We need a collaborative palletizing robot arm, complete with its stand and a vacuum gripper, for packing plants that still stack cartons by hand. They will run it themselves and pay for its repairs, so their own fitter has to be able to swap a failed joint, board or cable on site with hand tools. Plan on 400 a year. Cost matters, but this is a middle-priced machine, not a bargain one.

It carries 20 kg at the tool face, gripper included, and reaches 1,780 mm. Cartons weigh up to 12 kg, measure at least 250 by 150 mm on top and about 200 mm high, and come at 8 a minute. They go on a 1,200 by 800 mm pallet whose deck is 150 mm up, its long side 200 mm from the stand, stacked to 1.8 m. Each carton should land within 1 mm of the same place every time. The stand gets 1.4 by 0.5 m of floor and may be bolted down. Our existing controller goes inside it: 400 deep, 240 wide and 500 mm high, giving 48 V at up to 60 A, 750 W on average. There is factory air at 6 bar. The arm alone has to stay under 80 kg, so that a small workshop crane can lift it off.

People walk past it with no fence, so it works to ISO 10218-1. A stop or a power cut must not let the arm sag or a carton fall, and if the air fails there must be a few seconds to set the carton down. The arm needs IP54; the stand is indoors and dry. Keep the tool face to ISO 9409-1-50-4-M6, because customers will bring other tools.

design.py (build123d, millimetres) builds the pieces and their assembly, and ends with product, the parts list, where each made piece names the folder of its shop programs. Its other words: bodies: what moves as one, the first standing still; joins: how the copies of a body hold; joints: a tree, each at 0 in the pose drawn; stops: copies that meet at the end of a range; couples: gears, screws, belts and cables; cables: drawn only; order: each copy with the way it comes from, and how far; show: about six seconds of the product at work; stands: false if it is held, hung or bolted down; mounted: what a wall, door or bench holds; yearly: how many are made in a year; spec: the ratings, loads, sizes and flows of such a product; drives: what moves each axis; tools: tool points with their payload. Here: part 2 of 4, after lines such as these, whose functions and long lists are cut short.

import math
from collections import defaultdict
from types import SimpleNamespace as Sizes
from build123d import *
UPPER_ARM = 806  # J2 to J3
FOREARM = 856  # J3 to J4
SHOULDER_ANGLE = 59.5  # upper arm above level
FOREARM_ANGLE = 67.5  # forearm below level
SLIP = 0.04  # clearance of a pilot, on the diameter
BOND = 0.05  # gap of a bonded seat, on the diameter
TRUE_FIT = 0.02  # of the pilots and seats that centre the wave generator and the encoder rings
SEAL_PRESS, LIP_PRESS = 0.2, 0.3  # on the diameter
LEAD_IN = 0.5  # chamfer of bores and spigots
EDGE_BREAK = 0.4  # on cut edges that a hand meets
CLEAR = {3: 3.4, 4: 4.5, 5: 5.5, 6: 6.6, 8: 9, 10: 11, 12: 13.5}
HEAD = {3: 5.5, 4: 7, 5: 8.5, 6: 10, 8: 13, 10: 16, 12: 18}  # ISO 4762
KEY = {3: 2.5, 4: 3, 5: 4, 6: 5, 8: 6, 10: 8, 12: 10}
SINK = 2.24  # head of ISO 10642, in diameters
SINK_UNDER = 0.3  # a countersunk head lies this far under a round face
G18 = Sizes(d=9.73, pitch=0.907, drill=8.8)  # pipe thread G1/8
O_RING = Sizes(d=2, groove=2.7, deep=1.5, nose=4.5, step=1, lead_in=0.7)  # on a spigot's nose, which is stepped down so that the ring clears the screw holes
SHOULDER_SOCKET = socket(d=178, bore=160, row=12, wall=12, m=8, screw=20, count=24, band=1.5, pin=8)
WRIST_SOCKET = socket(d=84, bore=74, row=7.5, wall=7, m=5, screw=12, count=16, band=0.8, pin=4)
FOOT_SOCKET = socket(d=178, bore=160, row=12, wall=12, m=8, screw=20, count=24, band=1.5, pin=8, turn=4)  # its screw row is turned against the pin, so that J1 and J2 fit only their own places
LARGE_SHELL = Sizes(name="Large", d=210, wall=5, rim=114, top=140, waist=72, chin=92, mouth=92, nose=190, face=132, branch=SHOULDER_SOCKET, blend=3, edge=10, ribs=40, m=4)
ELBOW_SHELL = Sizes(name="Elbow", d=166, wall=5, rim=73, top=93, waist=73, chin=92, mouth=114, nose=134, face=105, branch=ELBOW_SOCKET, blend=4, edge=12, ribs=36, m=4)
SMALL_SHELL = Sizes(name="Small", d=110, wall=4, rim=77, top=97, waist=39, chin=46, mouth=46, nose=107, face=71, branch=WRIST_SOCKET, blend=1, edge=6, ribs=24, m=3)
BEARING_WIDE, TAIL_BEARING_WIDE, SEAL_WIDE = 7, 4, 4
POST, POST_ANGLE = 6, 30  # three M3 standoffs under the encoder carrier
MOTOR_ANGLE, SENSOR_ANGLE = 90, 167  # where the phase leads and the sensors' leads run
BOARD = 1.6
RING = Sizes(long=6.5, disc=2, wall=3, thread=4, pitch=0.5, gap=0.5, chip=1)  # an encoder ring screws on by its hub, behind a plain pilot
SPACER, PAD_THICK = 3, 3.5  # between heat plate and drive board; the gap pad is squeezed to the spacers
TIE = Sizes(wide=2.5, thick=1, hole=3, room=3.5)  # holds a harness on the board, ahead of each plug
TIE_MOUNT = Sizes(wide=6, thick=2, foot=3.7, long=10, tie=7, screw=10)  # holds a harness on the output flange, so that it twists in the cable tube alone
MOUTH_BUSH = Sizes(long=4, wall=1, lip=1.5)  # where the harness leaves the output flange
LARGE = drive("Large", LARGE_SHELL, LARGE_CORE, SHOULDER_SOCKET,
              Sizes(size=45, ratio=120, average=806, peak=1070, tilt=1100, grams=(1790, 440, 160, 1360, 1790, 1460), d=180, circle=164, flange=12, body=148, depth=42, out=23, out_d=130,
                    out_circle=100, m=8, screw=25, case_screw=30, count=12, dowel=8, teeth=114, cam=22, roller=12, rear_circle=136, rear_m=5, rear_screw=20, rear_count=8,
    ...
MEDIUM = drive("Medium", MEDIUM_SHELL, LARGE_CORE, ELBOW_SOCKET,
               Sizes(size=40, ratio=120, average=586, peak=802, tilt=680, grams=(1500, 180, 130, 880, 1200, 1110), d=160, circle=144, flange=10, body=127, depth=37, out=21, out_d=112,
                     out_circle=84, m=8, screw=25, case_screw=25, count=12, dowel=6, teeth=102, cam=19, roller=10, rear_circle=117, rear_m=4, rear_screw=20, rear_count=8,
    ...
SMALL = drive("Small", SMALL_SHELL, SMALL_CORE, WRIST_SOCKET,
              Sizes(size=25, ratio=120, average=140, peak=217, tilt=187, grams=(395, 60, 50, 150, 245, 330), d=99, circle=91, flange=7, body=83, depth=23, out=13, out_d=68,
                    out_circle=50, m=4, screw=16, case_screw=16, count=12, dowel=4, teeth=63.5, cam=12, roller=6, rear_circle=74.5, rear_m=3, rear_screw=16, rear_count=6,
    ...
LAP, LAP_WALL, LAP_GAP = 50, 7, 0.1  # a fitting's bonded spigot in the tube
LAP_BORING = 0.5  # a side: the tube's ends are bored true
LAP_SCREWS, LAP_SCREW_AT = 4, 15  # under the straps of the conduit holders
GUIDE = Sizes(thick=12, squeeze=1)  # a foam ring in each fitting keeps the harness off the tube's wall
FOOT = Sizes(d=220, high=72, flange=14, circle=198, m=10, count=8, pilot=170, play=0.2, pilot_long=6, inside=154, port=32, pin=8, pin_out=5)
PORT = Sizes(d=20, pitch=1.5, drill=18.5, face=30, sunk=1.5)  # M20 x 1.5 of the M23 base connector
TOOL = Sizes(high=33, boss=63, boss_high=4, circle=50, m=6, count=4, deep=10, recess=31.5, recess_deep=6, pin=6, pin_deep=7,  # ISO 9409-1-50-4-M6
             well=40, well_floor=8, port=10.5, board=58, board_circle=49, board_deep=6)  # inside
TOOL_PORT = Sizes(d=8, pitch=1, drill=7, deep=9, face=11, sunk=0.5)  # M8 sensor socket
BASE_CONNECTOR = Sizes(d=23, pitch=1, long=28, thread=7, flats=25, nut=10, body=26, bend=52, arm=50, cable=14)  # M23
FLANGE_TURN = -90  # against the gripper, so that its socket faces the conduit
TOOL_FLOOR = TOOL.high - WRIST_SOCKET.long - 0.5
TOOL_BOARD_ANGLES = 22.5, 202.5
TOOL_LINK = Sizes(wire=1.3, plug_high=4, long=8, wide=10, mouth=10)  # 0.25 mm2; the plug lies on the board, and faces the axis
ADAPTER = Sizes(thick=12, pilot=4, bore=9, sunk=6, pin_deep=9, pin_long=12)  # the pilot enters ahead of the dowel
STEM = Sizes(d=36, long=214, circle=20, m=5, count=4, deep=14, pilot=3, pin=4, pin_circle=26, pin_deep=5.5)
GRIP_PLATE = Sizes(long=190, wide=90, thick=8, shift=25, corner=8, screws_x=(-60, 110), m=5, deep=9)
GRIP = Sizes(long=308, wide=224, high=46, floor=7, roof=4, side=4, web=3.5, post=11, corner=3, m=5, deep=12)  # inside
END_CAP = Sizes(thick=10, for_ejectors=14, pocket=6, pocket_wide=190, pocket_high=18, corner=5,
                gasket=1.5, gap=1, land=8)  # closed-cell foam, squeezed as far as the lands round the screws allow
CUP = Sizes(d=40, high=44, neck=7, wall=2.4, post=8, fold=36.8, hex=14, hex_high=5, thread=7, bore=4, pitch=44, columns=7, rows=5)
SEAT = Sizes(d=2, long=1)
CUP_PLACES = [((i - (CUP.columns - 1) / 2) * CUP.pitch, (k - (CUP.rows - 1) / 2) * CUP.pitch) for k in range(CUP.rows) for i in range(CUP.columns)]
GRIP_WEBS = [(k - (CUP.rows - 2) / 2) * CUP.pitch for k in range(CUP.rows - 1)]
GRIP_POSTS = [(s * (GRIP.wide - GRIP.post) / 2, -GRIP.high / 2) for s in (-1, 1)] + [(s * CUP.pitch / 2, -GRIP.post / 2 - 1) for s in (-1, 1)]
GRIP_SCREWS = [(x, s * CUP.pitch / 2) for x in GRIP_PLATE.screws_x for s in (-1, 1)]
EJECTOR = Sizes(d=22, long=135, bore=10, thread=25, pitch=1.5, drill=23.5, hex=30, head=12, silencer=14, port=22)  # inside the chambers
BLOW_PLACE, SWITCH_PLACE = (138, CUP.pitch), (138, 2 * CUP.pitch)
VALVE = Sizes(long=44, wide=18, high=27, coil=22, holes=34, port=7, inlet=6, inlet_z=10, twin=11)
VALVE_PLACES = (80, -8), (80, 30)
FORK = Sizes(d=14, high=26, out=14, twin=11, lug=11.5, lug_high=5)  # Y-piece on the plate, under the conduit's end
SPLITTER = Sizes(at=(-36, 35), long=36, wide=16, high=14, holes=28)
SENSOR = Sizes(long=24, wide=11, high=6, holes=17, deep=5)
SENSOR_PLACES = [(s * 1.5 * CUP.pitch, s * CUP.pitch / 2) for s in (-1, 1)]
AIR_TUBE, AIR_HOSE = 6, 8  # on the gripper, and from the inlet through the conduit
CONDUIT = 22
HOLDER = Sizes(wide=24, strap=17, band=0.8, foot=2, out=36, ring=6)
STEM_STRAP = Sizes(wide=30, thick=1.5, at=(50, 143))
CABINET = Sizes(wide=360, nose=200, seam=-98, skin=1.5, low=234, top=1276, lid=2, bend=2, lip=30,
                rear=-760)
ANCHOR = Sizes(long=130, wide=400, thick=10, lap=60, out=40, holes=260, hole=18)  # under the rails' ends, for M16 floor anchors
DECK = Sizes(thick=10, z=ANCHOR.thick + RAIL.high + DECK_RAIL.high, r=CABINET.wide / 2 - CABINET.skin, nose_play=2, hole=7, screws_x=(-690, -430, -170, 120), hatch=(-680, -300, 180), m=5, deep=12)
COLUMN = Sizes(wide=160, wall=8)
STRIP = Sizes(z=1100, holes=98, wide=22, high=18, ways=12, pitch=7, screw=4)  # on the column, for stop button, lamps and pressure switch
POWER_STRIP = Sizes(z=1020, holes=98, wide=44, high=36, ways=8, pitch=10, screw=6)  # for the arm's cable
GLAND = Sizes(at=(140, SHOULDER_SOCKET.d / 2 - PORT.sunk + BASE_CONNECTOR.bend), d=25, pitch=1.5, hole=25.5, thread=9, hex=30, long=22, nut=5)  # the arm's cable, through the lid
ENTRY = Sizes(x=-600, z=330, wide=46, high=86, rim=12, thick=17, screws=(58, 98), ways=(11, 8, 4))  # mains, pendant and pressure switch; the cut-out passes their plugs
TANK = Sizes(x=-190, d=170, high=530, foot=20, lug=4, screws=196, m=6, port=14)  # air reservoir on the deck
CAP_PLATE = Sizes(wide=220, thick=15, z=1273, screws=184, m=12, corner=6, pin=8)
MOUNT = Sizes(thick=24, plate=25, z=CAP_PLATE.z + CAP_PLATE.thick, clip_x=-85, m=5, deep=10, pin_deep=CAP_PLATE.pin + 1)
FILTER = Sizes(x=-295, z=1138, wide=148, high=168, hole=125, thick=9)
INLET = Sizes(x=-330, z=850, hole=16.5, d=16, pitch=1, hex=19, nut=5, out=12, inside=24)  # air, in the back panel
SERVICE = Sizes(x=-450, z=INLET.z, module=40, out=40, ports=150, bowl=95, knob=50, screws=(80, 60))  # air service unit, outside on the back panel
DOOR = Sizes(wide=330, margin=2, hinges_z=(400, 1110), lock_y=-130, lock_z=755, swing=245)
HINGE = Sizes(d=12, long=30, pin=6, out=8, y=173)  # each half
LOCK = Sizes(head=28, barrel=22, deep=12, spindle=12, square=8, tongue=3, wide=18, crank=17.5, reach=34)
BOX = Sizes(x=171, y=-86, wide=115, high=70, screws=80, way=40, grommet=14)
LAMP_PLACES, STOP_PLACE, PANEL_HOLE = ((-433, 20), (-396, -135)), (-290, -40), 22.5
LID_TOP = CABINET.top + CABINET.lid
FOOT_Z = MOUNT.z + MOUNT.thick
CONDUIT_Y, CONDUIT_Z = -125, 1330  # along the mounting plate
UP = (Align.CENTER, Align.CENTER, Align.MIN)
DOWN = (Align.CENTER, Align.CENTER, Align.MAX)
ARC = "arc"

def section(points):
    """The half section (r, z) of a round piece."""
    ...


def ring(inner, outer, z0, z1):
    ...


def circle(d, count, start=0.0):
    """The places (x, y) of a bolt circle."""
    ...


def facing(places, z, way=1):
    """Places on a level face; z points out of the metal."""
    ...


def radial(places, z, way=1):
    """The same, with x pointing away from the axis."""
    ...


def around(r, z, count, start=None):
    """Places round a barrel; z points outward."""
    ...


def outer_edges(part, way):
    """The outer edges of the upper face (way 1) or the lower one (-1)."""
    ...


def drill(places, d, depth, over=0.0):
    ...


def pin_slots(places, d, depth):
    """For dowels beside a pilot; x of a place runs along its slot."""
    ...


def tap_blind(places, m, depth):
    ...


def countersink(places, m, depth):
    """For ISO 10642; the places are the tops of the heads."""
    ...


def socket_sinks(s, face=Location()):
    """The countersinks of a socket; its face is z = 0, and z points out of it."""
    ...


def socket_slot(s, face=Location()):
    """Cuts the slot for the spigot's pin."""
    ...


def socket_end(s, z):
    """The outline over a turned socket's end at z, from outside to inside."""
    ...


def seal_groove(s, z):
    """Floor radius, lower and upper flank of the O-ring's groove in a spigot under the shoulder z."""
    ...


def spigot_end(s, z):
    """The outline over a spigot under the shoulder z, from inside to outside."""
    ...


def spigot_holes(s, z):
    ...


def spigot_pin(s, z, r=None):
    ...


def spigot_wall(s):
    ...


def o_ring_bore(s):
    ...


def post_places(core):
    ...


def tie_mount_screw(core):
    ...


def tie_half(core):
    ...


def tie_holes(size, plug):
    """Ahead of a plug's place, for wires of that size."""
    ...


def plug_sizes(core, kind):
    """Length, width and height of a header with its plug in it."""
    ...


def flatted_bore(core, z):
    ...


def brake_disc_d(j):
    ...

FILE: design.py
def make_brake_disc(j):
    """The disc slides on the splines of a long hub, which sits on the shaft's flats; the two are drawn as one"""
    c, z, front = j.core, j.brake_z + j.brake.plate + 0.05, j.brake_z + 0.2
    with BuildPart() as disc:
        revolve(section(ring(0, c.end + 4, front, j.shoulder - 0.2)), Axis.Z)
        revolve(section(ring(0, brake_disc_d(j), z, z + j.brake.disc - 0.1)), Axis.Z)
        extrude(flatted_bore(c, front), amount=j.brake.long, mode=Mode.SUBTRACT)
        with Locations((0, 0, front)):
            Cone(c.end / 2, c.flats / 2, 1.5, align=UP, mode=Mode.SUBTRACT)  # leads the flats in
    return disc.part


def make_inner_ring(core):
    with BuildPart() as inner:
        revolve(section([(core.journal / 2, 0, 0.3), (core.race / 2, 0), (core.race / 2, 2), (core.race / 2 - 0.6, 3.5, ARC), (core.race / 2, 5),
                         (core.race / 2, BEARING_WIDE), (core.journal / 2, BEARING_WIDE, 0.3)]), Axis.Z)
    return inner.part


def make_outer_ring(core):
    """With its balls and shields."""
    r, race = core.bearing / 2, core.race / 2 + 0.05
    with BuildPart() as outer:
        revolve(section([(r, 0, 0.3), (r, BEARING_WIDE, 0.3), (r - 1.6, BEARING_WIDE), (r - 1.6, 6.7), (race + 0.1, 6.7), (race + 0.1, 6.3), (r - 1.6, 6.3), (r - 1.6, 5.2), (race + 0.3, 5.2),
                         (race - 0.6, 3.5, ARC), (race + 0.3, 1.8), (r - 1.6, 1.8), (r - 1.6, 0.7), (race + 0.1, 0.7), (race + 0.1, 0.3), (r - 1.6, 0.3), (r - 1.6, 0)]), Axis.Z)
    return outer.part


def make_lip_seal(shaft, seat, wide=SEAL_WIDE):
    """Its open side, at z = 0, faces the grease."""
    r, lip = (seat + SEAL_PRESS) / 2, (shaft - LIP_PRESS) / 2
    with BuildPart() as seal:
        revolve(section([(r, 0), (r, wide), (lip + 0.8, wide), (lip, 1.4), (lip, 1), (lip + 1.2, 1), (lip + 1.6, wide - 1), (r - 1, wide - 1), (r - 1, 0)]), Axis.Z)
    return seal.part


def make_tail_bearing(core, inner):
    """One ring of the cable tube's bearing; the outer one with its balls and shields."""
    a, b, w = core.tube_seat / 2, core.tail_bearing / 2, TAIL_BEARING_WIDE
    race = a + 1 + (0 if inner else 0.05)
    track = [(race, w - 1.2), (race - 0.3, w / 2, ARC), (race, 1.2)]
    with BuildPart() as part:
        revolve(section([(a, 0, 0.2), (a, w, 0.2), (race, w), *track, (race, 0)] if inner else
                        [(b, 0, 0.2), (b, w, 0.2), (b - 1, w), (b - 1, w - 0.2), (race, w - 0.2), *track, (race, 0.2), (b - 1, 0.2), (b - 1, 0)]), Axis.Z)
    return part.part


def make_flat_ring(inner, outer, thick):
    """Shim, spacer, or a wave washer as it is fitted."""
    with BuildPart() as part:
        revolve(section(ring(inner, outer, 0, thick)), Axis.Z)
    return part.part


def make_mouth_bush(core):
    """z = 0 lies on the output flange's web."""
    b, bore = MOUTH_BUSH, core.tube_bore / 2 - 0.2
    r = (core.tube_bore - BOND) / 2 + b.wall
    with BuildPart() as bush:
        revolve(section([(bore, -b.lip, 1), (r + 2, -b.lip), (r + 2, 0), (r, 0), (r, b.long - 0.2), (bore, b.long - 0.2)]), Axis.Z)
    return bush.part


def make_grommet(hole, wall, cable, collar=1):
    """Pushed into a hole from z = 0; its barb opens behind the wall."""
    r, bore = hole / 2, cable / 2 + 0.1
    with BuildPart() as grommet:
        revolve(section([(bore, collar), (r + collar, collar, 0.4 * collar), (r + collar, 0), (r, 0), (r, -wall), (r + 0.4 * collar, -wall),
                         (r - 0.2, -wall - 0.8 * collar), (bore, -wall - 0.8 * collar)]), Axis.Z)
    return grommet.part


def make_encoder_ring(core, bore, way):
    """z = 0 lies on its shim. way: 1 if it is read from the rear. Two holes take a pin spanner."""
    r, pilot, z = bore / 2, (bore + TRUE_FIT) / 2, (RING.long - RING.disc if way > 0 else 0)
    with BuildPart() as magnet:
        revolve(section([(pilot, 0, 0.2), (r + RING.wall, 0), (r + RING.wall, RING.long), (r, RING.long), (r, RING.long - RING.thread), (pilot, RING.long - RING.thread)]), Axis.Z)
        revolve(section(ring(bore + RING.wall, core.ring, z, z + RING.disc)), Axis.Z)
        drill(facing(circle(bore + RING.wall + 0.2, 2), RING.long), 1.5, 2)
    return magnet.part


def make_encoder_reader(core, way):
    """Centred by its bore. way: 1 if chip and socket face the rear."""
    angle, z, align = (360 - SENSOR_ANGLE, BOARD, UP) if way > 0 else (SENSOR_ANGLE, 0, DOWN)
    with BuildPart() as reader:
        revolve(section(ring(core.hub, core.posts + 10, 0, BOARD)), Axis.Z)
        drill(facing(post_places(core), BOARD), 3.2, BOARD)
        with Locations((core.ring / 2 - 3, 0, z)):
            Box(4, 6, RING.chip, align=align)  # sensor chip
        with Locations(Rot(0, 0, angle) * Pos(core.posts / 2 + 1.5, 0, z)):
            Box(4, 6, 3, align=align)  # socket
    return reader.part


def make_gap_pad(core):
    long, wide, y = core.pad
    with BuildPart() as pad:
        with Locations((0, y, 0)):
            Box(long, wide, PAD_THICK, align=UP)
    return pad.part


def make_tie(core):
    """Through two holes of the board, and over the three wires on their saddle. z = 0 is the board's top."""
    half, low, high = tie_half(core), (core.plug_high - core.wire) / 2 - 0.1, (core.plug_high + core.wire) / 2 + 0.1
    with BuildPart() as tie:
        with BuildSketch(Plane.YZ):
            with Locations((0, (high - BOARD) / 2)):
                RectangleRounded(2 * half + TIE.thick, high + BOARD + 2 * TIE.thick, TIE.thick)
                Rectangle(2 * half - TIE.thick, high + BOARD, mode=Mode.SUBTRACT)
            Rectangle(2 * half, low, align=(Align.CENTER, Align.MIN))  # saddle
            with Locations((half + 1.5, high - 1)):
                Rectangle(3, 3.5)  # head
        extrude(amount=TIE.wide / 2, both=True)
    return tie.part


def tongue(core):
    """The face that the wires lie on, and its width."""
    return core.wire / 2 + 0.1, 3 * (core.wire + 0.2)


def make_tie_mount(core):
    """z = 0 lies on the output flange's web. Its arm reaches over the mouth bush, and its tongue stands beside the wires."""
    k, (x, _), (face, wide) = TIE_MOUNT, tie_mount_screw(core), tongue(core)
    lip = k.thick - k.foot
    with BuildPart() as mount:
        with BuildSketch(Plane.XZ):
            Polygon((x - 3, 0), (x - 3, lip), (face, lip), (face, -k.foot), (x + 3, -k.foot), (x + 3, 0), align=None)
        extrude(amount=k.wide / 2, both=True)
        with Locations((face, 0, lip)):
            Box(k.thick, wide, k.long + lip, align=(Align.MIN, Align.CENTER, Align.MAX))
        drill(facing([(x, 0)], 0), CLEAR[3], k.long)
    return mount.part


def make_mount_tie(core, wire):
    """Round the mount's tongue and the three wires."""
    (face, wide), thick = tongue(core), TIE_MOUNT.thick + wire + 0.2
    back = face + TIE_MOUNT.thick
    with BuildPart() as tie:
        with BuildSketch(Plane.XY.offset(-TIE_MOUNT.tie)):
            with Locations((back - thick / 2, 0)):
                RectangleRounded(thick + 2 * TIE.thick, wide + 2 * TIE.thick, TIE.thick)
                Rectangle(thick, wide, mode=Mode.SUBTRACT)
            with Locations((back + 2, 0)):
                Rectangle(3, 3.5)  # head
        extrude(amount=TIE.wide / 2, both=True)
    return tie.part


def make_fuse():
    with BuildPart() as fuse:
        Box(6.1, 2.7, 2.7, align=UP)
    return fuse.part


def make_standoff():
    with BuildPart() as standoff:
        with BuildSketch():
            RegularPolygon(2.75, 6, major_radius=False)
        extrude(amount=POST)
        Cylinder(1.5, 5, align=DOWN)
        drill(facing([(0, 0)], POST), 3, 5)
    return standoff.part


def make_plug(core, kind):
    """Header and plug as one"""
    long, wide, high = plug_sizes(core, kind)
    with BuildPart() as plug:
        with Locations((-0.7 * long, 0, 0)):
            Box(0.6 * long, wide, high, align=UP)  # header
        with Locations((-0.2 * long, 0, 0.5)):
            Box(0.4 * long, wide - 1.2, high - 1.5, align=UP)  # plug
        with Locations((-0.3 * long, wide / 8, high - 1)):
            Box(0.4 * long, wide / 4, 1.4, align=UP)  # latch, off centre as the key
    return plug.part


def make_screw(kind, m, long):
    """ISO 4762, ISO 10642 or ISO 7380."""
    tip = [(m / 2, 0.1 * m - long), (0.4 * m, -long), (0, -long)]
    top, key = {"Cap": (m, KEY.get(m)), "Countersunk": (0, KEY.get(m - 1, 2)), "Button": (0.55 * m, KEY.get(m - 1, 2))}[kind]
    if kind == "Cap":
        head = [(HEAD[m] / 2, m, 0.1 * m), (HEAD[m] / 2, 0), (m / 2, 0)]
    elif kind == "Countersunk":
        head = [(SINK * m / 2, 0), (m / 2, (1 - SINK) * m / 2)]
    else:
        head = [(0.39 * m, top), (0.7 * m, 0.72 * top, ARC), (0.95 * m, 0.15 * top), (0.95 * m, 0), (m / 2, 0)]
    with BuildPart() as screw:
        revolve(section([(0, top), *head, *tip]), Axis.Z)
        with BuildSketch(Plane.XY.offset(top)):
            RegularPolygon(key / 2, 6, major_radius=False)
        extrude(amount=-(0.55 if kind == "Cap" else 0.36) * m, mode=Mode.SUBTRACT)
    return screw.part


# ================================================================ links, foot and tool flange
def lap_bore(t):
    return t.d / 2 - t.wall + LAP_BORING


def fitting_outline(f):
    """z = 0 is the socket's face; the tube begins at f.long."""
    s, t = f.socket, f.tube
    lap, inside, neck = lap_bore(t) - LAP_GAP, t.d / 2 - t.wall - LAP_WALL, t.d / 2 + 1
    flare = [(s.d / 2, f.long, LEAD_IN)]
    if f.hollow:
        flare = [(s.d / 2, f.collar), ((s.d / 2 + neck) / 2 - f.hollow, (f.collar + f.long - 2) / 2 - f.hollow, ARC), (neck, f.long - 2), (neck, f.long, EDGE_BREAK)]
    return [*spigot_end(s, 0), (s.d / 2, 0, LEAD_IN), *flare, (lap, f.long), (lap, f.long + LAP, 1),
            (inside, f.long + LAP, LEAD_IN), (inside, f.long - 2), (s.inside / 2, min(f.collar, f.long - 4))]


def lap_holes(r, z):
    return around(r, z, LAP_SCREWS)


def make_fitting(f):
    t = f.tube
    with BuildPart() as fitting:
        revolve(section(fitting_outline(f)), Axis.Z)
        drill(spigot_holes(f.socket, 0), f.socket.m, spigot_wall(f.socket) + 0.5)
        drill(spigot_pin(f.socket, 0), f.socket.pin, spigot_wall(f.socket) + 0.5)
        drill(lap_holes(lap_bore(t), f.long + LAP_SCREW_AT), t.m, LAP_WALL + 1)
    return fitting.part


def guide_sizes(t):
    return t.guide, t.d - 2 * (t.wall + LAP_WALL) + GUIDE.squeeze


def make_guide(t):
    with BuildPart() as guide:
        revolve(section(ring(*guide_sizes(t), 0, GUIDE.thick)), Axis.Z)
    return guide.part


def tube_screws(t):
    return [p for z in (LAP_SCREW_AT, t.long - LAP_SCREW_AT) for p in lap_holes(t.d / 2 - SINK_UNDER, z)]


def link_tube_outline(t):
    r, bore, seat, deep = t.d / 2, t.d / 2 - t.wall, lap_bore(t), LAP + 1
    return [(seat, 0, LEAD_IN), (r, 0), (r, t.long), (seat, t.long, LEAD_IN), (seat, t.long - deep), (bore, t.long - deep), (bore, deep), (seat, deep)]


def make_link_tube(t):
    with BuildPart() as tube:
        revolve(section(link_tube_outline(t)), Axis.Z)
        countersink(tube_screws(t), t.m, t.wall + 0.5)
    return tube.part


def foot_outline():
    s, pilot = SHOULDER_SOCKET, (FOOT.pilot - FOOT.play) / 2
    return [(FOOT.inside / 2, -FOOT.pilot_long, LEAD_IN), (pilot, -FOOT.pilot_long, LEAD_IN), (pilot, 0), (FOOT.d / 2, 0, LEAD_IN), (FOOT.d / 2, FOOT.flange, 1.5),
            (s.d / 2, FOOT.flange, 1), *socket_end(s, FOOT.high), (FOOT.inside / 2, FOOT.high - s.long - 0.5)]


def foot_screw_places():
    return circle(FOOT.circle, FOOT.count, 180 / FOOT.count)


FOOT_PORT = Pos(0, SHOULDER_SOCKET.d / 2 - PORT.sunk, FOOT.port) * Rot(-90, 0, 0)  # on its spot face
FOOT_PIN = (FOOT.circle / 2, 0)


def make_foot():
    s = FOOT_SOCKET
    with BuildPart() as foot:
        revolve(section(foot_outline()), Axis.Z)
        drill(facing(foot_screw_places(), FOOT.flange), CLEAR[FOOT.m], FOOT.flange)
        countersink(socket_sinks(s, Pos(0, 0, FOOT.high)), s.m, s.head_r - s.bore / 2 + 1)
        socket_slot(s, Pos(0, 0, FOOT.high))
        drill(facing([FOOT_PIN], FOOT.flange), FOOT.pin, FOOT.flange)
        drill([FOOT_PORT], PORT.face, 0, over=PORT.sunk + 1)
        drill([FOOT_PORT], PORT.d, (s.d - FOOT.inside) / 2 + 2)
    return foot.part


def tool_flange_outline():
    """z = 0 is the face for the tool."""
    s, boss = WRIST_SOCKET, (TOOL.boss - SLIP) / 2
    return [(0, TOOL.recess_deep), (TOOL.recess / 2, TOOL.recess_deep), (TOOL.recess / 2, 0, LEAD_IN), (boss, 0, LEAD_IN), (boss, TOOL.boss_high),
            (s.d / 2, TOOL.boss_high, 1), *socket_end(s, TOOL.high), (TOOL.well / 2, TOOL_FLOOR), (TOOL.well / 2, TOOL.well_floor), (0, TOOL.well_floor)]


def tool_screw_places():
    return circle(TOOL.circle, TOOL.count, 45)


def tool_board_places():
    return [circle(TOOL.board_circle, 1, a)[0] for a in TOOL_BOARD_ANGLES]


TOOL_PIN = (0, -TOOL.circle / 2)
TOOL_PLUG = Pos(TOOL_LINK.mouth, 0, 0) * Rot(0, 0, 180)  # the middle of its mouth's lower edge; x points along the wires
TOOL_SOCKET = Pos(TOOL_PORT.sunk - WRIST_SOCKET.d / 2, 0, TOOL.port) * Rot(0, -90, 0)  # on its spot face


def make_tool_flange():
    s = WRIST_SOCKET
    with BuildPart() as flange:
        revolve(section(tool_flange_outline()), Axis.Z)
        tap_blind(facing(tool_screw_places(), 0, -1), TOOL.m, TOOL.deep)
        drill(facing([TOOL_PIN], 0, -1), TOOL.pin, TOOL.pin_deep)
        tap_blind(facing(tool_board_places(), TOOL_FLOOR), 3, TOOL.board_deep)
        countersink(socket_sinks(s, Pos(0, 0, TOOL.high)), s.m, s.head_r - s.bore / 2 + 1)
        socket_slot(s, Pos(0, 0, TOOL.high))
        drill([TOOL_SOCKET], TOOL_PORT.face, 0, over=TOOL_PORT.sunk + 1)
        drill([TOOL_SOCKET], TOOL_PORT.d, TOOL_PORT.deep)
        drill([TOOL_SOCKET], TOOL_PORT.drill, (s.d - TOOL.well) / 2 + 1)
    return flange.part


def make_tool_board():
    with BuildPart() as board:
        Cylinder(TOOL.board / 2, BOARD, align=UP)
        drill(facing(tool_board_places(), BOARD), 3.2, BOARD)
        drill(facing(tie_holes(TOOL_LINK, TOOL_PLUG), BOARD), TIE.hole, BOARD)
    return board.part


def make_tool_plug():
    k = TOOL_LINK
    with BuildPart() as plug:
        Box(k.long, k.wide, k.plug_high, align=(Align.MAX, Align.CENTER, Align.MIN))
        with Locations((-k.long / 3, k.wide / 8, k.plug_high)):
            Box(3, 3, 1, align=UP)  # latch and key
    return plug.part


def make_round_socket(port, k):
    """A round panel socket; its thread points to -z."""
    with BuildPart() as connector:
        with BuildSketch():
            RegularPolygon(k.flats / 2, 6, major_radius=False)
        extrude(amount=k.flats / 4)
        Cylinder(k.d / 2, k.long, align=UP)
        Cylinder(port.d / 2, k.thread, align=DOWN)
        drill(facing([(0, 0)], k.long), 0.8 * k.d, 0.4 * k.long)
    return connector.part


def make_angled_plug(k):
    """Its nut screws over the round socket; its cable leaves toward +x."""
    r, nut = k.body / 2, k.bend - k.body / 2 - 1
    with BuildPart() as plug:
        revolve(section([(0, k.long - k.nut), (r + 1, k.long - k.nut, LEAD_IN), (r + 1, nut, LEAD_IN), (r, nut), (r, k.bend + r, r / 3), (0, k.bend + r)]), Axis.Z)
        with Locations(Pos(0, 0, k.bend) * Rot(0, 90, 0)):
            Cylinder(r - 1, k.arm, align=UP)
        drill(facing([(0, 0)], k.long - k.nut, -1), k.d, k.nut)
    return plug.part


# ================================================================ gripper
def stem_screw_places():
    return circle(STEM.circle, STEM.count)


def stem_pin_places(turn=0):
    return circle(STEM.pin_circle, 1, 45 + turn)


ADAPTER_SLOT = radial(stem_pin_places(-FLANGE_TURN), STEM.pilot - ADAPTER.thick, -1)  # for the stem's dowels
PLATE_SLOT = radial(stem_pin_places(), GRIP_PLATE.thick - STEM.pilot)


def adapter_outline():
    """z = 0 lies on the tool flange. Its pilot fits the ISO 9409 recess; the stem is centred in a recess below."""
    pilot = (TOOL.recess - SLIP) / 2
    return [(0, STEM.pilot - ADAPTER.thick), (STEM.d / 2, STEM.pilot - ADAPTER.thick), (STEM.d / 2, -ADAPTER.thick, LEAD_IN), (TOOL.boss / 2, -ADAPTER.thick, LEAD_IN),
            (TOOL.boss / 2, 0, LEAD_IN), (pilot, 0), (pilot, ADAPTER.pilot, LEAD_IN), (0, ADAPTER.pilot)]


def make_adapter():
    with BuildPart() as adapter:
        revolve(section(adapter_outline()), Axis.Z)
        drill(facing(tool_screw_places(), 0), CLEAR[TOOL.m], ADAPTER.thick)
        drill(facing([TOOL_PIN], 0), TOOL.pin, ADAPTER.pin_deep)
        drill(facing(stem_screw_places(), ADAPTER.pilot), CLEAR[STEM.m], ADAPTER.thick + ADAPTER.pilot)
        drill(facing(stem_screw_places(), ADAPTER.pilot), ADAPTER.bore, ADAPTER.sunk)
        pin_slots(ADAPTER_SLOT, STEM.pin, STEM.pin)
    return adapter.part


def stem_outline():
    r = (STEM.d - SLIP) / 2
    return [(0, 0), (r, 0, LEAD_IN), (r, 4), (STEM.d / 2, 4), (STEM.d / 2, STEM.long - 4), (r, STEM.long - 4), (r, STEM.long, LEAD_IN), (0, STEM.long)]


def make_stem():
    with BuildPart() as stem:
        revolve(section(stem_outline()), Axis.Z)
        tap_blind(facing(stem_screw_places(), 0, -1) + facing(stem_screw_places(), STEM.long), STEM.m, STEM.deep)
        drill(facing(stem_pin_places(), 0, -1) + facing(stem_pin_places(), STEM.long), STEM.pin, STEM.pin_deep)
    return stem.part


def screw_pairs(places, apart):
    return [(x + s * apart / 2, y) for x, y in places for s in (-1, 1)]


def plate_tap_places():
    """For the valves, the splitter and the Y-piece."""
    return screw_pairs(VALVE_PLACES, VALVE.holes) + screw_pairs([SPLITTER.at], SPLITTER.holes) + [(-FORK.lug, STEM_CONDUIT)]


def make_grip_plate():
    """z = 0 lies on the gripper's body."""
    p = GRIP_PLATE
    with BuildPart() as plate:
        with BuildSketch():
            with Locations((p.shift, 0)):
                RectangleRounded(p.long, p.wide, p.corner)
        extrude(amount=p.thick)
        drill(facing([(0, 0)], p.thick), STEM.d, STEM.pilot)
        countersink(facing(stem_screw_places(), 0, -1), STEM.m, p.thick)
        pin_slots(PLATE_SLOT, STEM.pin, p.thick - STEM.pilot)
        drill(facing(GRIP_SCREWS, p.thick), CLEAR[p.m], p.thick)
        drill(facing(plate_tap_places(), p.thick), 3, p.thick)
    return plate.part


def grip_section():
    """The extrusion (y, z): a chamber over each row of cups, and solid posts for the screws."""
    g = GRIP
    with BuildSketch() as profile:
        with Locations((0, -g.high / 2)):
            RectangleRounded(g.wide, g.high, g.corner)
        with BuildSketch(mode=Mode.SUBTRACT) as rooms:
            with Locations((0, (g.floor - g.roof - g.high) / 2)):
                Rectangle(g.wide - 2 * g.side, g.high - g.floor - g.roof)
            with Locations(*[(y, -g.high / 2) for y in GRIP_WEBS]):
                Rectangle(g.web, g.high, mode=Mode.SUBTRACT)
            with Locations(*GRIP_POSTS):
                Rectangle(g.post, g.post + 2, mode=Mode.SUBTRACT)
            chamfer(rooms.vertices(), 1.5)
    return profile.sketch


def grip_end_holes(way):
    return [Pos(way * GRIP.long / 2, y, z) * Rot(0, way * 90, 0) for y, z in GRIP_POSTS]


def grip_air_places():
    return [BLOW_PLACE, SWITCH_PLACE]


def make_grip_body():
    g = GRIP
    with BuildPart() as body:
        extrude(Plane.YZ * grip_section(), amount=g.long / 2, both=True)
        drill(facing(CUP_PLACES, -g.high, -1), G18.d, g.floor)
        drill(facing(grip_air_places(), 0), G18.d, g.roof)
        tap_blind(facing(GRIP_SCREWS, 0), GRIP_PLATE.m, GRIP_PLATE.deep)
        tap_blind(facing(screw_pairs(SENSOR_PLACES, SENSOR.holes), -g.high, -1), 3, SENSOR.deep)
        tap_blind(grip_end_holes(1) + grip_end_holes(-1), g.m, g.deep)
    return body.part


END_POCKET_Y = GRIP.floor + END_CAP.pocket_high / 2 - GRIP.high


def end_outline():
    """End cap and gasket (y, z), with the way that joins the chambers."""
    with BuildSketch() as outline:
        with Locations((0, -GRIP.high / 2)):
            RectangleRounded(GRIP.wide, GRIP.high, GRIP.corner)
        with Locations(*GRIP_POSTS):
            Circle(CLEAR[GRIP.m] / 2, mode=Mode.SUBTRACT)
    with BuildSketch() as way:
        with Locations((0, END_POCKET_Y)):
            RectangleRounded(END_CAP.pocket_wide, END_CAP.pocket_high, END_CAP.corner + 0.5)
    return outline.sketch, way.sketch


def make_end_cap(thick, ports=()):
    outline, way = end_outline()
    with BuildPart() as cap:
        extrude(outline, amount=thick)
        chamfer(outer_edges(cap, 1), EDGE_BREAK)
        extrude(way, amount=END_CAP.pocket, mode=Mode.SUBTRACT)
        with Locations(*GRIP_POSTS):
            Cylinder(END_CAP.land / 2, END_CAP.gap, align=DOWN)
        countersink(facing(GRIP_POSTS, thick), GRIP.m, thick + END_CAP.gap)
        if ports:
            drill(facing(ports, thick), EJECTOR.thread, thick)
    return cap.part


def make_end_gasket(ports=()):
    outline, way = end_outline()
    with BuildPart() as gasket:
        extrude(outline, amount=END_CAP.gasket)
        extrude(way, amount=END_CAP.gasket, mode=Mode.SUBTRACT)
        drill(facing(GRIP_POSTS, END_CAP.gasket), END_CAP.land, END_CAP.gasket)
        if ports:
            drill(facing(ports, END_CAP.gasket), EJECTOR.thread, END_CAP.gasket)
    return gasket.part


def make_cup_fitting():
    with BuildPart() as fitting:
        with BuildSketch():
            RegularPolygon(CUP.hex / 2, 6, major_radius=False)
        extrude(amount=-CUP.hex_high)
        Cylinder(G18.d / 2, CUP.thread, align=UP)
        Cylinder(CUP.post / 2, CUP.hex_high + CUP.neck, align=DOWN)
        drill(facing([(0, 0)], CUP.thread), SEAT.d, SEAT.long)
        drill(facing([(0, 0)], CUP.thread - SEAT.long), CUP.bore, CUP.thread + CUP.hex_high + CUP.neck)
    return fitting.part


def make_cup():
    top, r, pitch = -CUP.hex_high, CUP.post / 2 + CUP.wall, (CUP.high - CUP.neck) / 2.6
    outside = [(r, top), (r, top - CUP.neck)]
    for k in range(2):  # out to the fold, in to the next waist
        z = top - CUP.neck - k * pitch
        outside += [(CUP.fold / 2, z - 0.4 * pitch), (CUP.fold / 2, z - 0.6 * pitch), (r + 0.12 * CUP.d, z - pitch)]
    outside += [(CUP.d / 2, top - CUP.high)]
    with BuildPart() as cup:
        revolve(section(outside + [(x - CUP.wall, z) for x, z in reversed(outside)]), Axis.Z)
    return cup.part


def make_ejector():
    """A cartridge that lies in a chamber. z = 0 is the end cap's face; its swivelling air port points to +y."""
    e = EJECTOR
    with BuildPart() as ejector:
        with BuildSketch():
            RegularPolygon(e.hex / 2, 6, major_radius=False)
        extrude(amount=e.head)
        revolve(section([(0, -20), (e.bore / 2, -20), (e.bore / 2, -e.long), (e.d / 2, -e.long, 1), (e.d / 2, -8), (e.thread / 2, -8, 1), (e.thread / 2, e.head + e.silencer, 2),
                         (0, e.head + e.silencer)]), Axis.Z)
        with Locations(EJECTOR_PORT):
            Cylinder(5.5, e.port, align=DOWN)
        drill([EJECTOR_PORT], AIR_TUBE + 0.2, 3)
    return ejector.part


EJECTOR_PORT = Pos(0, EJECTOR.port, EJECTOR.head / 2) * Rot(-90, 0, 0)


def make_air_fitting(d, high, tube=True):
    """Push-in fitting or vacuum switch, upright on a G1/8 thread."""
    top = [(AIR_TUBE / 2 + 0.1, high), (AIR_TUBE / 2 + 0.1, high - 3), (2, high - 3)] if tube else [(0, high), (0, 0), (2, 0)]
    with BuildPart() as fitting:
        with BuildSketch():
            RegularPolygon(7, 6, major_radius=False)
            Circle(2, mode=Mode.SUBTRACT)
        extrude(amount=5)
        revolve(section([(2, -5.5), (G18.d / 2, -5.5, LEAD_IN), (G18.d / 2, 5), (d / 2, 5), (d / 2, high - 2, LEAD_IN), (6, high - 2), (6, high), *top]), Axis.Z)
    return fitting.part

def make_valve(outlets):
    """Push-in ports: the supply at -x, the outlets on top of the coil."""
    v = VALVE
    with BuildPart() as valve:
        Box(v.long, v.wide, v.high - 7, align=UP)
        with Locations(Pos(-v.long / 2, 0, v.inlet_z) * Rot(0, -90, 0)):
            Cylinder(5, v.inlet, align=UP)
        with Locations((0, 0, v.high - 7)):
            Box(v.coil, v.wide - 1, 7, align=UP)
            with Locations(*[(v.twin * (0.5 - k), 0) for k in range(outlets)]):
                Cylinder(5, 7 + v.port, align=UP)
        drill(facing([(s * v.holes / 2, 0) for s in (-1, 1)], v.high - 7), CLEAR[3], v.high - 7)
    return valve.part


def make_fork():
    """The hose comes in from above, and two tubes leave toward +x."""
    f = FORK
    with BuildPart() as fork:
        Cylinder(f.d / 2, f.high, align=UP)
        with BuildSketch():
            with Locations((-f.lug / 2, 0)):
                SlotCenterToCenter(f.lug, 7)
        extrude(amount=f.lug_high)
        with BuildSketch(Plane.YZ):
            with Locations((0, VALVE.inlet_z)):
                SlotCenterToCenter(f.twin, AIR_TUBE + 4)
        extrude(amount=f.out)
        drill(facing([(0, 0)], f.high), AIR_HOSE + 0.2, 3)
        drill([Pos(f.out, s * f.twin / 2, VALVE.inlet_z) * Rot(0, 90, 0) for s in (-1, 1)], AIR_TUBE + 0.2, 3)
        drill(facing([(-f.lug, 0)], f.lug_high), CLEAR[3], f.lug_high)
    return fork.part


def make_block(k):
    """A potted unit with two holes for M3 screws: the splitter, or a carton sensor."""
    with BuildPart() as block:
        with BuildSketch():
            RectangleRounded(k.long, k.wide, 2)
        extrude(amount=k.high)
        drill(facing(screw_pairs([(0, 0)], k.holes), k.high), CLEAR[3], k.high)
    return block.part


# ================================================================ conduit holders
def loop(a, b, apart):
    """What a strap encloses: a circle of radius a, and one of radius b further along x."""
    s = (a - b) / apart
    c = math.sqrt(1 - s * s)
    with BuildSketch() as hull:
        with BuildLine():
            ThreePointArc((a * s, a * c), (-a, 0), (a * s, -a * c))
            Line((a * s, -a * c), (apart + b * s, -b * c))
            ThreePointArc((apart + b * s, -b * c), (apart + b, 0), (apart + b * s, b * c))
            Line((apart + b * s, b * c), (a * s, a * c))
        make_face()
    return hull.sketch


def strap_loop(t, grow):
    return loop(t.d / 2 + grow, t.d / 4 + grow, t.d / 4 + HOLDER.foot)


def make_tube_strap(t):
    with BuildPart() as strap:
        extrude(strap_loop(t, HOLDER.band), amount=HOLDER.strap / 2, both=True)
        with Locations(Rot(0, 0, 62) * Pos(t.d / 2 + 4.6, 0, 0) * Rot(90, 0, 0)):
            Cylinder(4.4, 22)  # worm housing
        extrude(strap_loop(t, 0), amount=HOLDER.strap / 2, both=True, mode=Mode.SUBTRACT)
    return strap.part


def make_holder(t):
    """A ring on a saddle; the strap runs through the saddle's foot."""
    r, out = t.d / 2, t.d / 2 + HOLDER.out
    with BuildPart() as holder:
        with BuildSketch():
            with Locations(((r + out) / 2 - 4, 0)):
                Rectangle(out - r, 20)
            with Locations((out, 0)):
                Circle(CONDUIT / 2 + HOLDER.ring)
                Circle(CONDUIT / 2 + 1, mode=Mode.SUBTRACT)
            Circle(r, mode=Mode.SUBTRACT)
        extrude(amount=HOLDER.wide / 2, both=True)
        extrude(strap_loop(t, HOLDER.band + 0.3) - strap_loop(t, 0), amount=HOLDER.strap / 2 + 0.3, both=True, mode=Mode.SUBTRACT)
        with Locations(*[(r + 9, 0, s * HOLDER.wide / 2) for s in (-1, 1)]):
            Box(60, 60, 12, align=(Align.MIN, Align.CENTER, Align.CENTER), mode=Mode.SUBTRACT)
    return holder.part


STEM_CONDUIT = (STEM.d + CONDUIT) / 2 + 1


def make_stem_strap():
    with BuildPart() as strap:
        for grow, mode in ((STEM_STRAP.thick, Mode.ADD), (0, Mode.SUBTRACT)):
            extrude(loop(STEM.d / 2 + grow, CONDUIT / 2 + 0.7 + grow, STEM_CONDUIT), amount=STEM_STRAP.wide, dir=(0, 0, 1), mode=mode)
    return strap.part


CLIP_SCREW = Pos(MOUNT.clip_x, -CAP_PLATE.wide / 2, MOUNT.thick / 2) * Rot(90, 0, 0)


def make_clip():
    """P-clip: z = 0 lies on the plate's edge, and the loop stands toward +y."""
    up, out = CONDUIT_Z - MOUNT.z - MOUNT.thick / 2, -CONDUIT_Y - CAP_PLATE.wide / 2
    with BuildPart() as clip:
        with BuildSketch(Plane.YZ):
            with Locations(((up - 8) / 2, 1)):
                Rectangle(up + 8, 2)
            with Locations((up, out)):
                Circle(CONDUIT / 2 + 2.2)
                Circle(CONDUIT / 2 + 0.5, mode=Mode.SUBTRACT)
        extrude(amount=7.5, both=True)
        drill(facing([(0, 0)], 2), CLEAR[5], 2)
    return clip.part


# ================================================================ pedestal
DECK_REAR = CABINET.rear + 4


def rail_long(rail):
    return rail.front - DECK_REAR


def cross_long(rail):
    return 2 * (DECK.r - rail.wide)


def make_box_tube(wide, high, wall, long):
    """Hollow section along x, about its middle."""
    with BuildPart() as tube:
        with BuildSketch(Plane.YZ):
            RectangleRounded(wide, high, 2 * wall)
            RectangleRounded(wide - 2 * wall, high - 2 * wall, wall, mode=Mode.SUBTRACT)
        extrude(amount=long / 2, both=True)
    return tube.part


def make_rail(rail):
    """Its ends stay open."""
    with BuildPart() as tube:
        add(make_box_tube(rail.wide, rail.high, rail.wall, rail_long(rail)))
        chamfer(tube.faces().filter_by(Axis.X).edges(), EDGE_BREAK)
    return tube.part


COLUMN_LONG = CAP_PLATE.z - DECK.z - DECK.thick


def strip_place(strip):
    """In the column's own frame, on the side toward the door"""
    return Pos(strip.z - DECK.z - DECK.thick - COLUMN_LONG / 2, 0, COLUMN.wide / 2)


def column_holes():
    return [strip_place(strip) * Pos(0, s * strip.holes / 2, 0) for strip in (STRIP, POWER_STRIP) for s in (-1, 1)]


def make_column():
    with BuildPart() as column:
        add(make_box_tube(COLUMN.wide, COLUMN.wide, COLUMN.wall, COLUMN_LONG))
        drill(column_holes(), 4, COLUMN.wall)
    return column.part


def plan(r, rear, nose=CABINET.nose):
    """The cabinet from above: square at the rear, round at the nose."""
    with BuildSketch() as outline:
        with BuildLine():
            Polyline((nose, r), (rear, r), (rear, -r), (nose, -r))
            ThreePointArc((nose, -r), (nose + r, 0), (nose, r))
        make_face()
    return outline.sketch


def deck_holes():
    return [Pos(x, s * DECK.r, DECK.thick / 2) * Rot(-s * 90, 0, 0) for s in (-1, 1) for x in DECK.screws_x]


def tank_screw_places():
    return [(TANK.x + x, y) for x, y in circle(TANK.screws, 4, 45)]


def make_deck():
    x0, x1, wide = DECK.hatch
    with BuildPart() as deck:
        extrude(plan(DECK.r, DECK_REAR, CABINET.nose - DECK.nose_play), amount=DECK.thick)
        with BuildSketch():
            with Locations(((x0 + x1) / 2, 0)):
                RectangleRounded(x1 - x0, wide, 20)  # lets cooling air in from under the rails
            Circle(20)  # drains the column
        extrude(amount=DECK.thick, mode=Mode.SUBTRACT)
        tap_blind(deck_holes(), DECK.m, DECK.deep)
        drill(facing(tank_screw_places(), DECK.thick), TANK.m, DECK.thick)
    return deck.part


def make_anchor():
    """x = 0 is the end of the rails."""
    a = ANCHOR
    with BuildPart() as anchor:
        with BuildSketch():
            with Locations((a.long / 2 - a.lap, 0)):
                RectangleRounded(a.long, a.wide, 10)
            with Locations((a.out, -a.holes / 2), (a.out, a.holes / 2)):
                Circle(a.hole / 2, mode=Mode.SUBTRACT)
        extrude(amount=a.thick)
        chamfer(outer_edges(anchor, 1), EDGE_BREAK)
    return anchor.part


def square(wide, high=None):
    return [(a * wide / 2, b * (high or wide) / 2) for a, b in ((1, 1), (-1, 1), (-1, -1), (1, -1))]


def cap_pin_places():
    return circle(CAP_PLATE.screws, 2, 90)


def make_cap_plate():
    p = CAP_PLATE
    with BuildPart() as plate:
        with BuildSketch():
            RectangleRounded(p.wide, p.wide, p.corner)
        extrude(amount=p.thick)
        drill(facing(square(p.screws), p.thick), p.m, p.thick)
        drill(facing(cap_pin_places(), p.thick), p.pin, p.thick)
    return plate.part


MOUNT_BORE = 20, 13  # counterbore and its depth
MOUNT_HOLE, MOUNT_SLOT = radial(cap_pin_places(), 0, -1)  # one of the column cap's dowels locates the plate, the other only clocks it


def make_mounting_plate():
    p = CAP_PLATE
    with BuildPart() as plate:
        with BuildSketch():
            RectangleRounded(p.wide, p.wide, p.corner)
        extrude(amount=MOUNT.thick)
        chamfer(outer_edges(plate, 1), EDGE_BREAK)
        drill(facing([(0, 0)], MOUNT.thick), FOOT.pilot, FOOT.pilot_long + 1)
        drill(facing([FOOT_PIN], MOUNT.thick), FOOT.pin, 2 * FOOT.pin - FOOT.pin_out)
        drill([MOUNT_HOLE], p.pin, MOUNT.pin_deep)
        pin_slots([MOUNT_SLOT], p.pin, MOUNT.pin_deep)
        drill(facing(foot_screw_places(), MOUNT.thick), FOOT.m, MOUNT.thick)
        drill(facing(square(p.screws), MOUNT.thick), CLEAR[p.m], MOUNT.thick)
        drill(facing(square(p.screws), MOUNT.thick), *MOUNT_BORE)
        tap_blind([CLIP_SCREW], MOUNT.m, MOUNT.deep)
    return plate.part


SKIN_SCREW_Z = DECK.z + DECK.thick / 2


def skin_holes(xs, side):
    return [Pos(x, side * CABINET.wide / 2, SKIN_SCREW_Z) * Rot(-side * 90, 0, 0) for x in xs]


def make_front_panel():
    c, r = CABINET, CABINET.wide / 2
    with BuildPart() as panel:
        with BuildSketch(Plane.XY.offset(c.low)) as strip:
            Polygon((c.seam, -r), (c.seam, c.skin - r), (c.rear + c.skin, c.skin - r), (c.rear + c.skin, c.lip - r), (c.rear, c.lip - r), (c.rear, -r), align=None)
            fillet(strip.vertices().sort_by_distance((c.rear + c.skin, c.skin - r, 0))[0], c.bend)
            fillet(strip.vertices().sort_by_distance((c.rear, -r, 0))[0], c.bend + c.skin)
        extrude(amount=c.top - c.low)
        chamfer(outer_edges(panel, -1) + panel.faces().sort_by(Axis.Y)[-1].edges().filter_by(Axis.Z), EDGE_BREAK)  # foot and lip
        with Locations((FILTER.x, -r, FILTER.z)):
            Box(FILTER.hole, 10, FILTER.hole, mode=Mode.SUBTRACT)
        drill(skin_holes([x for x in DECK.screws_x if x < c.seam], -1), DECK.hole, c.skin)
    return panel.part


def on_back(x, z):
    """A place on the back panel; z points outward, and y down."""
    return Pos(x, CABINET.wide / 2, z) * Rot(-90, 0, 0)


INLET_AT, SERVICE_AT, ENTRY_AT = (on_back(k.x, k.z) for k in (INLET, SERVICE, ENTRY))


def back_holes():
    """Places (x, z) and diameters."""
    return [((INLET.x, INLET.z), INLET.hole), *[((k.x + x, k.z + z), CLEAR[5]) for k in (SERVICE, ENTRY) for x, z in square(*k.screws)]]


def make_back_panel():
    with BuildPart() as panel:
        add(mirror(make_front_panel(), Plane.XZ, mode=Mode.PRIVATE))
        for place, d in back_holes():
            drill([on_back(*place)], d, CABINET.skin)
        with Locations(ENTRY_AT):
            Box(ENTRY.wide, ENTRY.high, 10, mode=Mode.SUBTRACT)
    return panel.part


def make_nose_panel():
    c = CABINET
    with BuildPart() as panel:
        extrude(Pos(0, 0, c.low) * plan(c.wide / 2, c.seam), amount=c.top - c.low, dir=(0, 0, 1))
        extrude(Pos(0, 0, c.low) * plan(DECK.r, c.seam), amount=c.top - c.low, dir=(0, 0, 1), mode=Mode.SUBTRACT)
        chamfer(outer_edges(panel, -1), EDGE_BREAK)
        for side in (-1, 1):
            drill(skin_holes([x for x in DECK.screws_x if x > c.seam], side), DECK.hole, c.skin)
    return panel.part


def lid_holes():
    """Places and diameters."""
    return [*[(p, PANEL_HOLE) for p in (*LAMP_PLACES, STOP_PLACE)], (GLAND.at, GLAND.hole), ((BOX.x, BOX.y), BOX.grommet),
            *[((BOX.x + x, BOX.y + y), CLEAR[5]) for x, y in square(BOX.screws)]]


def make_lid():
    with BuildPart() as lid:
        extrude(plan(CABINET.wide / 2, CABINET.rear), amount=CABINET.lid, dir=(0, 0, 1))
        fillet(lid.edges().filter_by(Axis.Z).group_by(Axis.X)[0], CABINET.bend + CABINET.skin)  # flush with the panels' bends
        chamfer(outer_edges(lid, 1), EDGE_BREAK)
        with BuildSketch():
            RectangleRounded(CAP_PLATE.wide + 3, CAP_PLATE.wide + 3, CAP_PLATE.corner)
            for place, d in lid_holes():
                with Locations(place):
                    Circle(d / 2)
        extrude(amount=CABINET.lid, mode=Mode.SUBTRACT)
    return lid.part


DOOR_Z = CABINET.low + DOOR.margin, CABINET.top - DOOR.margin


def make_door():
    """Service door at the rear end, flat (y, z)"""
    with BuildPart() as door:
        with BuildSketch():
            with Locations((0, sum(DOOR_Z) / 2)):
                RectangleRounded(DOOR.wide, DOOR_Z[1] - DOOR_Z[0], 5)
            with Locations((DOOR.lock_y, DOOR.lock_z)):
                Circle(PANEL_HOLE / 2, mode=Mode.SUBTRACT)
        extrude(amount=CABINET.skin)
        chamfer(outer_edges(door, 1) + outer_edges(door, -1), EDGE_BREAK)
    return door.part


def make_hinge(upper):
    """Weld-on hinge about z: the lower half carries the pin and stands on the panel's lip, the upper one reaches the door"""
    h, face, edge = HINGE, HINGE.out - CABINET.skin, DOOR.wide / 2 - HINGE.y
    with BuildPart() as half:
        with BuildSketch():
            Circle(h.d / 2)
            if upper:
                Polygon((-4, -3), (face, edge - 8), (face, edge - 2), (4, -3), align=None)
            else:
                Rectangle(h.out, 5, align=(Align.MIN, Align.CENTER))
        extrude(amount=h.long if upper else -h.long)
        if upper:
            drill(facing([(0, 0)], 0, -1), h.pin + 0.1, 0.7 * h.long + 1)
        else:
            revolve(section([(0, 0), (h.pin / 2, 0), (h.pin / 2, 0.7 * h.long, 1), (0, 0.7 * h.long)]), Axis.Z)
    return half.part


def make_lock_housing():
    """Quarter-turn lock; z = 0 lies on the door"""
    k = LOCK
    with BuildPart() as housing:
        revolve(section([(k.spindle / 2, -k.deep), (k.barrel / 2, -k.deep, LEAD_IN), (k.barrel / 2, 0), (k.head / 2, 0), (k.head / 2, 4, 1), (k.spindle / 2, 4)]), Axis.Z)
    return housing.part


def make_lock_knob():
    k, r = LOCK, LOCK.spindle / 2 - 0.05
    with BuildPart() as knob:
        revolve(section([(0, -k.deep - 0.1), (r, -k.deep - 0.1), (r, 4.1), (10, 4.1), (10, 8, 1), (0, 8)]), Axis.Z)
        with BuildSketch(Plane.XY.offset(8)):
            SlotOverall(40, 7)
        extrude(amount=16)
        with Locations((0, 0, -k.deep - 0.1)):
            Box(k.square, k.square, k.tongue - 0.2, align=DOWN)
        drill(facing([(0, 0)], -k.deep - k.tongue, -1), 6, 10)
    return knob.part


def make_lock_tongue():
    """Cranked toward +x, to lie behind the panel's lip"""
    k, back, lip = LOCK, -LOCK.deep - 0.1, -2 * CABINET.skin
    with BuildPart() as tongue:
        with BuildSketch(Plane.XZ):
            Polygon((-k.wide / 2, back - k.tongue), (k.crank + k.tongue, back - k.tongue), (k.crank + k.tongue, lip - k.tongue), (k.reach, lip - k.tongue), (k.reach, lip),
                    (k.crank, lip), (k.crank, back), (-k.wide / 2, back), align=None)
        extrude(amount=k.wide / 2, both=True)
        Box(k.square + 0.1, k.square + 0.1, 3 * k.deep, mode=Mode.SUBTRACT)
    return tongue.part


def make_filter():
    """Louvred air filter that snaps into the panel; z = 0 lies on the panel, y is up."""
    f = FILTER
    with BuildPart() as grille:
        with BuildSketch():
            RectangleRounded(f.wide, f.high, 3)
        extrude(amount=f.thick)
        Box(f.hole - 0.4, f.hole - 0.4, 16, align=DOWN)
        with Locations((0, 0, -2)):
            Box(f.hole - 4.4, f.hole - 4.4, 14, align=DOWN, mode=Mode.SUBTRACT)
        with BuildSketch(Plane.YZ):
            for s in (-1, 1):  # barbs
                edge = s * (f.hole / 2 - 0.2)
                Polygon(*[(edge, -CABINET.skin - 0.3), (edge + s * 0.8, -CABINET.skin - 0.3), (edge, -8)][::-s], align=None)
        extrude(amount=20, both=True)
        with BuildSketch(Plane.YZ):
            with Locations(*[(f.high / 2 - 16 - 11.5 * k, f.thick) for k in range(11)]):
                Polygon((0, 0), (3, -7), (8, -7), (8, 0), align=None)  # louvres
            with Locations((11 - f.high / 2, f.thick)):
                Rectangle(9, 8)  # finger grip
        extrude(amount=f.wide / 2 - 6, both=True, mode=Mode.SUBTRACT)
    return grille.part


def make_junction_box():
    """Takes the conduit through the lid; its gland points to -x."""
    with BuildPart() as box:
        with BuildSketch():
            RectangleRounded(BOX.wide, BOX.wide, 5)
        extrude(amount=BOX.high)
        chamfer(box.edges().group_by(Axis.Z)[-1], 1.5)
        with Locations((0, 0, 8)):
            Box(BOX.wide - 8, BOX.wide - 8, BOX.high - 12, align=UP, mode=Mode.SUBTRACT)
        with BuildSketch(Plane.XY.offset(BOX.high - 16)):  # seam of its lid
            Rectangle(BOX.wide + 2, BOX.wide + 2)
            RectangleRounded(BOX.wide - 1.6, BOX.wide - 1.6, 4, mode=Mode.SUBTRACT)
        extrude(amount=0.8, mode=Mode.SUBTRACT)
        drill(facing(square(BOX.wide - 16), BOX.high), 8, 2)
        gland = Pos(-BOX.wide / 2, CONDUIT_Y - BOX.y, CONDUIT_Z - LID_TOP) * Rot(0, -90, 0)
        with Locations(gland):
            Cylinder(CONDUIT / 2 + 3.5, 18, align=UP)
        drill([gland], CONDUIT + 1, 5, over=18)
        drill(facing([(0, 0)], 8), BOX.way, 8)
        drill(facing(square(BOX.screws), 0, -1), 5, 8)
    return box.part


def make_panel_unit(d, high):
    """Base of a lamp or stop button, with its M22 barrel through the lid."""
    with BuildPart() as base:
        revolve(section([(0, -40), (10, -40), (10, -14), (11, -14), (11, 0), (d / 2, 0), (d / 2, high, 1.5), (0, high)]), Axis.Z)
    return base.part


def make_dome(d, z, high):
    with BuildPart() as dome:
        revolve(section([(0, z), (d / 2, z), (d / 2, z + 0.25 * high), (0.33 * d, z + 0.8 * high, ARC), (0.08 * d, z + high), (0, z + high)]), Axis.Z)
    return dome.part


def make_panel_nut(d=22, flats=28, high=5):
    with BuildPart() as nut:
        with BuildSketch():
            RegularPolygon(flats / 2, 6, major_radius=False)
            Circle(d / 2, mode=Mode.SUBTRACT)
        extrude(amount=-high)
    return nut.part


def make_air_inlet():
    """Bulkhead union; z = 0 lies on the panel."""
    with BuildPart() as union:
        with BuildSketch():
            RegularPolygon(INLET.hex / 2, 6, major_radius=False)
        extrude(amount=INLET.nut)
        Cylinder(INLET.d / 2 - 1, INLET.out, align=UP)
        Cylinder(INLET.d / 2, INLET.inside, align=DOWN)
        Hole(AIR_HOSE / 2 + 0.1)
    return union.part


def make_service_unit():
    """Three modules on a bracket; z = 0 lies on the panel, and y points down. The air runs toward +x: pressure switch with non-return valve, filter-regulator, shut-off valve."""
    k, (wide, high) = SERVICE, SERVICE.screws
    with BuildPart() as unit:
        Box(wide + 16, high + 16, 8, align=UP)
        Box(3 * k.module, k.module, k.out + k.module / 2, align=UP)
        with Locations(Pos(0, 0, k.out) * Rot(90, 0, 0)):
            Cylinder(17, k.bowl, align=DOWN)
            with GridLocations(k.module, 0, 3, 1):
                Cylinder(14, k.knob, align=UP)  # switch, regulator's knob, lockable knob
        with Locations(Pos(0, 0, k.out) * Rot(0, 90, 0)):
            Cylinder(7.5, k.ports)  # push-in ports
            Cylinder(AIR_HOSE / 2 + 0.1, k.ports, mode=Mode.SUBTRACT)
        drill(facing(square(wide, high), 0, -1), 5, 8)
    return unit.part


def make_tank():
    """Upright on a skirt with four lugs; two push-in ports stand on its top."""
    k, r = TANK, TANK.d / 2
    with BuildPart() as tank:
        revolve(section([(0, k.foot), (r - 3, k.foot + 25), (r - 3, 0), (r, 0), (r, k.high - 40), (0.8 * r, k.high - 12, ARC), (0.45 * r, k.high), (0, k.high)]), Axis.Z)
        revolve(section([(0, k.foot + 3), (r - 3, k.foot + 28), (r - 3, k.high - 41), (0.8 * r - 2, k.high - 14, ARC), (0.45 * r, k.high - 3), (0, k.high - 3)]), Axis.Z, mode=Mode.SUBTRACT)
        with PolarLocations(r - 1, 4, 45):
            Box(k.screws / 2 - r + 10, 24, k.lug, align=(Align.MIN, Align.CENTER, Align.MIN))
        drill(facing(circle(k.screws, 4, 45), k.lug), CLEAR[k.m], k.lug)
        with Locations(*facing(tank_ports(), k.high)):
            Cylinder(7.5, k.port, align=UP)
        drill(facing(tank_ports(), k.high + k.port), AIR_HOSE + 0.2, k.port + 3)
    return tank.part


def tank_ports():
    return circle(50, 2, 180)


def make_entry():
    """Two halves clamp slit grommets round the cables; z = 0 lies on the panel."""
    k = ENTRY
    with BuildPart() as entry:
        with BuildSketch():
            RectangleRounded(k.wide + 2 * k.rim, k.high + 2 * k.rim, 5)
            for (_, y), d in zip(entry_ways(), k.ways):
                with Locations((0, y)):
                    Circle(d / 2 + 0.05, mode=Mode.SUBTRACT)
        extrude(amount=k.thick)
        drill(facing(square(*k.screws), 0, -1), 5, 10)
    return entry.part


def entry_ways():
    return [(0, k * ENTRY.high / 3) for k in (1, 0, -1)]


def make_gland():
    """z = 0 lies on the lid."""
    g = GLAND
    with BuildPart() as gland:
        with BuildSketch():
            RegularPolygon(g.hex / 2, 6, major_radius=False)
        extrude(amount=g.long - 6)
        revolve(section([(0, -g.thread), (g.d / 2, -g.thread, LEAD_IN), (g.d / 2, 0), (g.hex / 2 - 0.5, 0), (g.hex / 2 - 0.5, g.long, 4), (0, g.long)]), Axis.Z)
        Hole(BASE_CONNECTOR.cable / 2 + 0.05)
    return gland.part


def make_terminal_strip(k):
    with BuildPart() as strip:
        Box(k.wide, k.holes + 12, 4, align=UP)
        Box(k.wide, k.ways * k.pitch + 2, k.high, align=UP)
        with Locations((0, 0, k.high)):
            with GridLocations(k.wide / 2, k.pitch, 2, k.ways):
                Cylinder(k.screw / 2, 6, mode=Mode.SUBTRACT)
        drill(facing([(0, s * k.holes / 2) for s in (-1, 1)], 4), CLEAR[4], 4)
    return strip.part


def make_dowel(d, long):
    with BuildPart() as pin:
        revolve(section([(0, 0), (d / 2, 0, LEAD_IN), (d / 2, long, LEAD_IN), (0, long)]), Axis.Z)
    return pin.part


# ================================================================ where the axes lie
X, Y, Z = Vector(1, 0, 0), Vector(0, 1, 0), Vector(0, 0, 1)


def frame(origin, z, x):
    return Location(Plane(origin=origin, z_dir=z, x_dir=x))


def point(place, x=0.0, y=0.0, z=0.0):
    return (place * Pos(x, y, z)).position


def along(place, x=0.0, y=0.0, z=1.0):
    return point(place, x, y, z) - place.position


def plain(v):
    return [round(c, 4) + 0.0 for c in v]


def reach_out(j):
    """From a housing's branch axis to the shoulder of its output flange."""
    return j.shell.mouth + j.gear.neck


UPPER_WAY = Vector(0, -math.cos(math.radians(SHOULDER_ANGLE)), math.sin(math.radians(SHOULDER_ANGLE)))
FORE_WAY = Vector(0, -math.cos(math.radians(FOREARM_ANGLE)), -math.sin(math.radians(FOREARM_ANGLE)))
WRIST_OFFSET = reach_out(SMALL) + SMALL_SHELL.face
J1_AT = frame(Z * (FOOT_Z + FOOT.high + reach_out(LARGE)), Z, X)
J2_AT = frame(J1_AT.position + X * (LARGE_SHELL.face + reach_out(LARGE)), X, UPPER_WAY)
J3_AT = frame(J2_AT.position + UPPER_WAY * UPPER_ARM, X, -UPPER_WAY)
ELBOW_AT = frame(J3_AT.position - X * (reach_out(MEDIUM) + ELBOW_SHELL.mouth), -X, FORE_WAY)
J4_AT = frame(ELBOW_AT.position + FORE_WAY * FOREARM, -X, -FORE_WAY)
J5_AT = frame(J4_AT.position + X * WRIST_OFFSET, Y, -X)
J6_AT = frame(J5_AT.position - Y * WRIST_OFFSET, Z, Y)
TOOL_AT = Pos(J6_AT.position - Z * (reach_out(SMALL) + TOOL.high))
FLANGE_AT = TOOL_AT * Rot(0, 0, FLANGE_TURN)
STEM_AT = TOOL_AT * Pos(0, 0, STEM.pilot - ADAPTER.thick - STEM.long)
GRIP_AT = STEM_AT * Pos(0, 0, STEM.pilot - GRIP_PLATE.thick)

# ================================================================ copies, bodies, joins and the order of assembly
PLACES, BODIES, PIECES = defaultdict(list), defaultdict(list), {}
JOINS, ORDER, JOINTS, STOPS, COUPLES, MOTORS, CABLES = [], [], [], [], [], [], []
SCREWS = {}
STANDARD = {"Cap": "ISO4762 M", "Countersunk": "ISO10642 M", "Button": "ISO7380 M"}


def put(name, place, body):
    PLACES[name].append(place)
    BODIES[body].append(f"{name}-{len(PLACES[name])}")
    return BODIES[body][-1]


def copies(name, piece):
    return [place * piece for place in PLACES[name]]


def screws(name):
    return copies(name, make_screw(*SCREWS[name]))


def step(what, way=None, travel=40):
    what = [what] if isinstance(what, str) else list(what)
    return {"put": what} if way is None else {"put": what, "from": plain(way), "travel": travel}


def group(name, steps, way=None, travel=40):
    """What is built aside, and then goes in as one."""
    return [{"group": name, "steps": steps}, step("@" + name, way, travel)]


def fasten(kind, m, long, places, body, at=Location(), sunk=0):
    """Screws, and their steps: those that point the same way go in together."""
    name = f"{kind} screw M{m}x{long}"
    SCREWS[name], PIECES[name] = (kind, m, long), {"bought": f"{STANDARD[kind]}{m}x{long}"}
    ways = defaultdict(list)
    for p in places:
        ways[tuple(plain(along(at * p)))].append(put(name, at * p, body))
    return [step(names, way, long + sunk + 5) for way, names in ways.items()]


def dowels(d, places, body, into):
    """Pins twice as long as thick, pressed into a piece, and their steps. z of a place points out of the metal, from the pin's inner end."""
    ways = defaultdict(list)
    for p in places:
        ways[tuple(plain(along(p)))].append(put(f"Dowel {d}x{2 * d}", p, body))
    JOINS.extend([pin, into, "press"] for pins in ways.values() for pin in pins)
    return [step(pins, way, 2 * d + 5) for way, pins in ways.items()]


def key(s, face, body, spigot):
    """A spigot's pin, which ends just under the band, and its O-ring."""
    _, low, high = seal_groove(s, 0)
    seal = put(f"O-ring {o_ring_bore(s)}x{O_RING.d}", face * Pos(0, 0, (low + high) / 2), body)
    return [step(seal, -along(face), 10), *dowels(s.pin, [face * p for p in spigot_pin(s, 0, s.seat_r - 0.5 - 2 * s.pin)], body, spigot)]
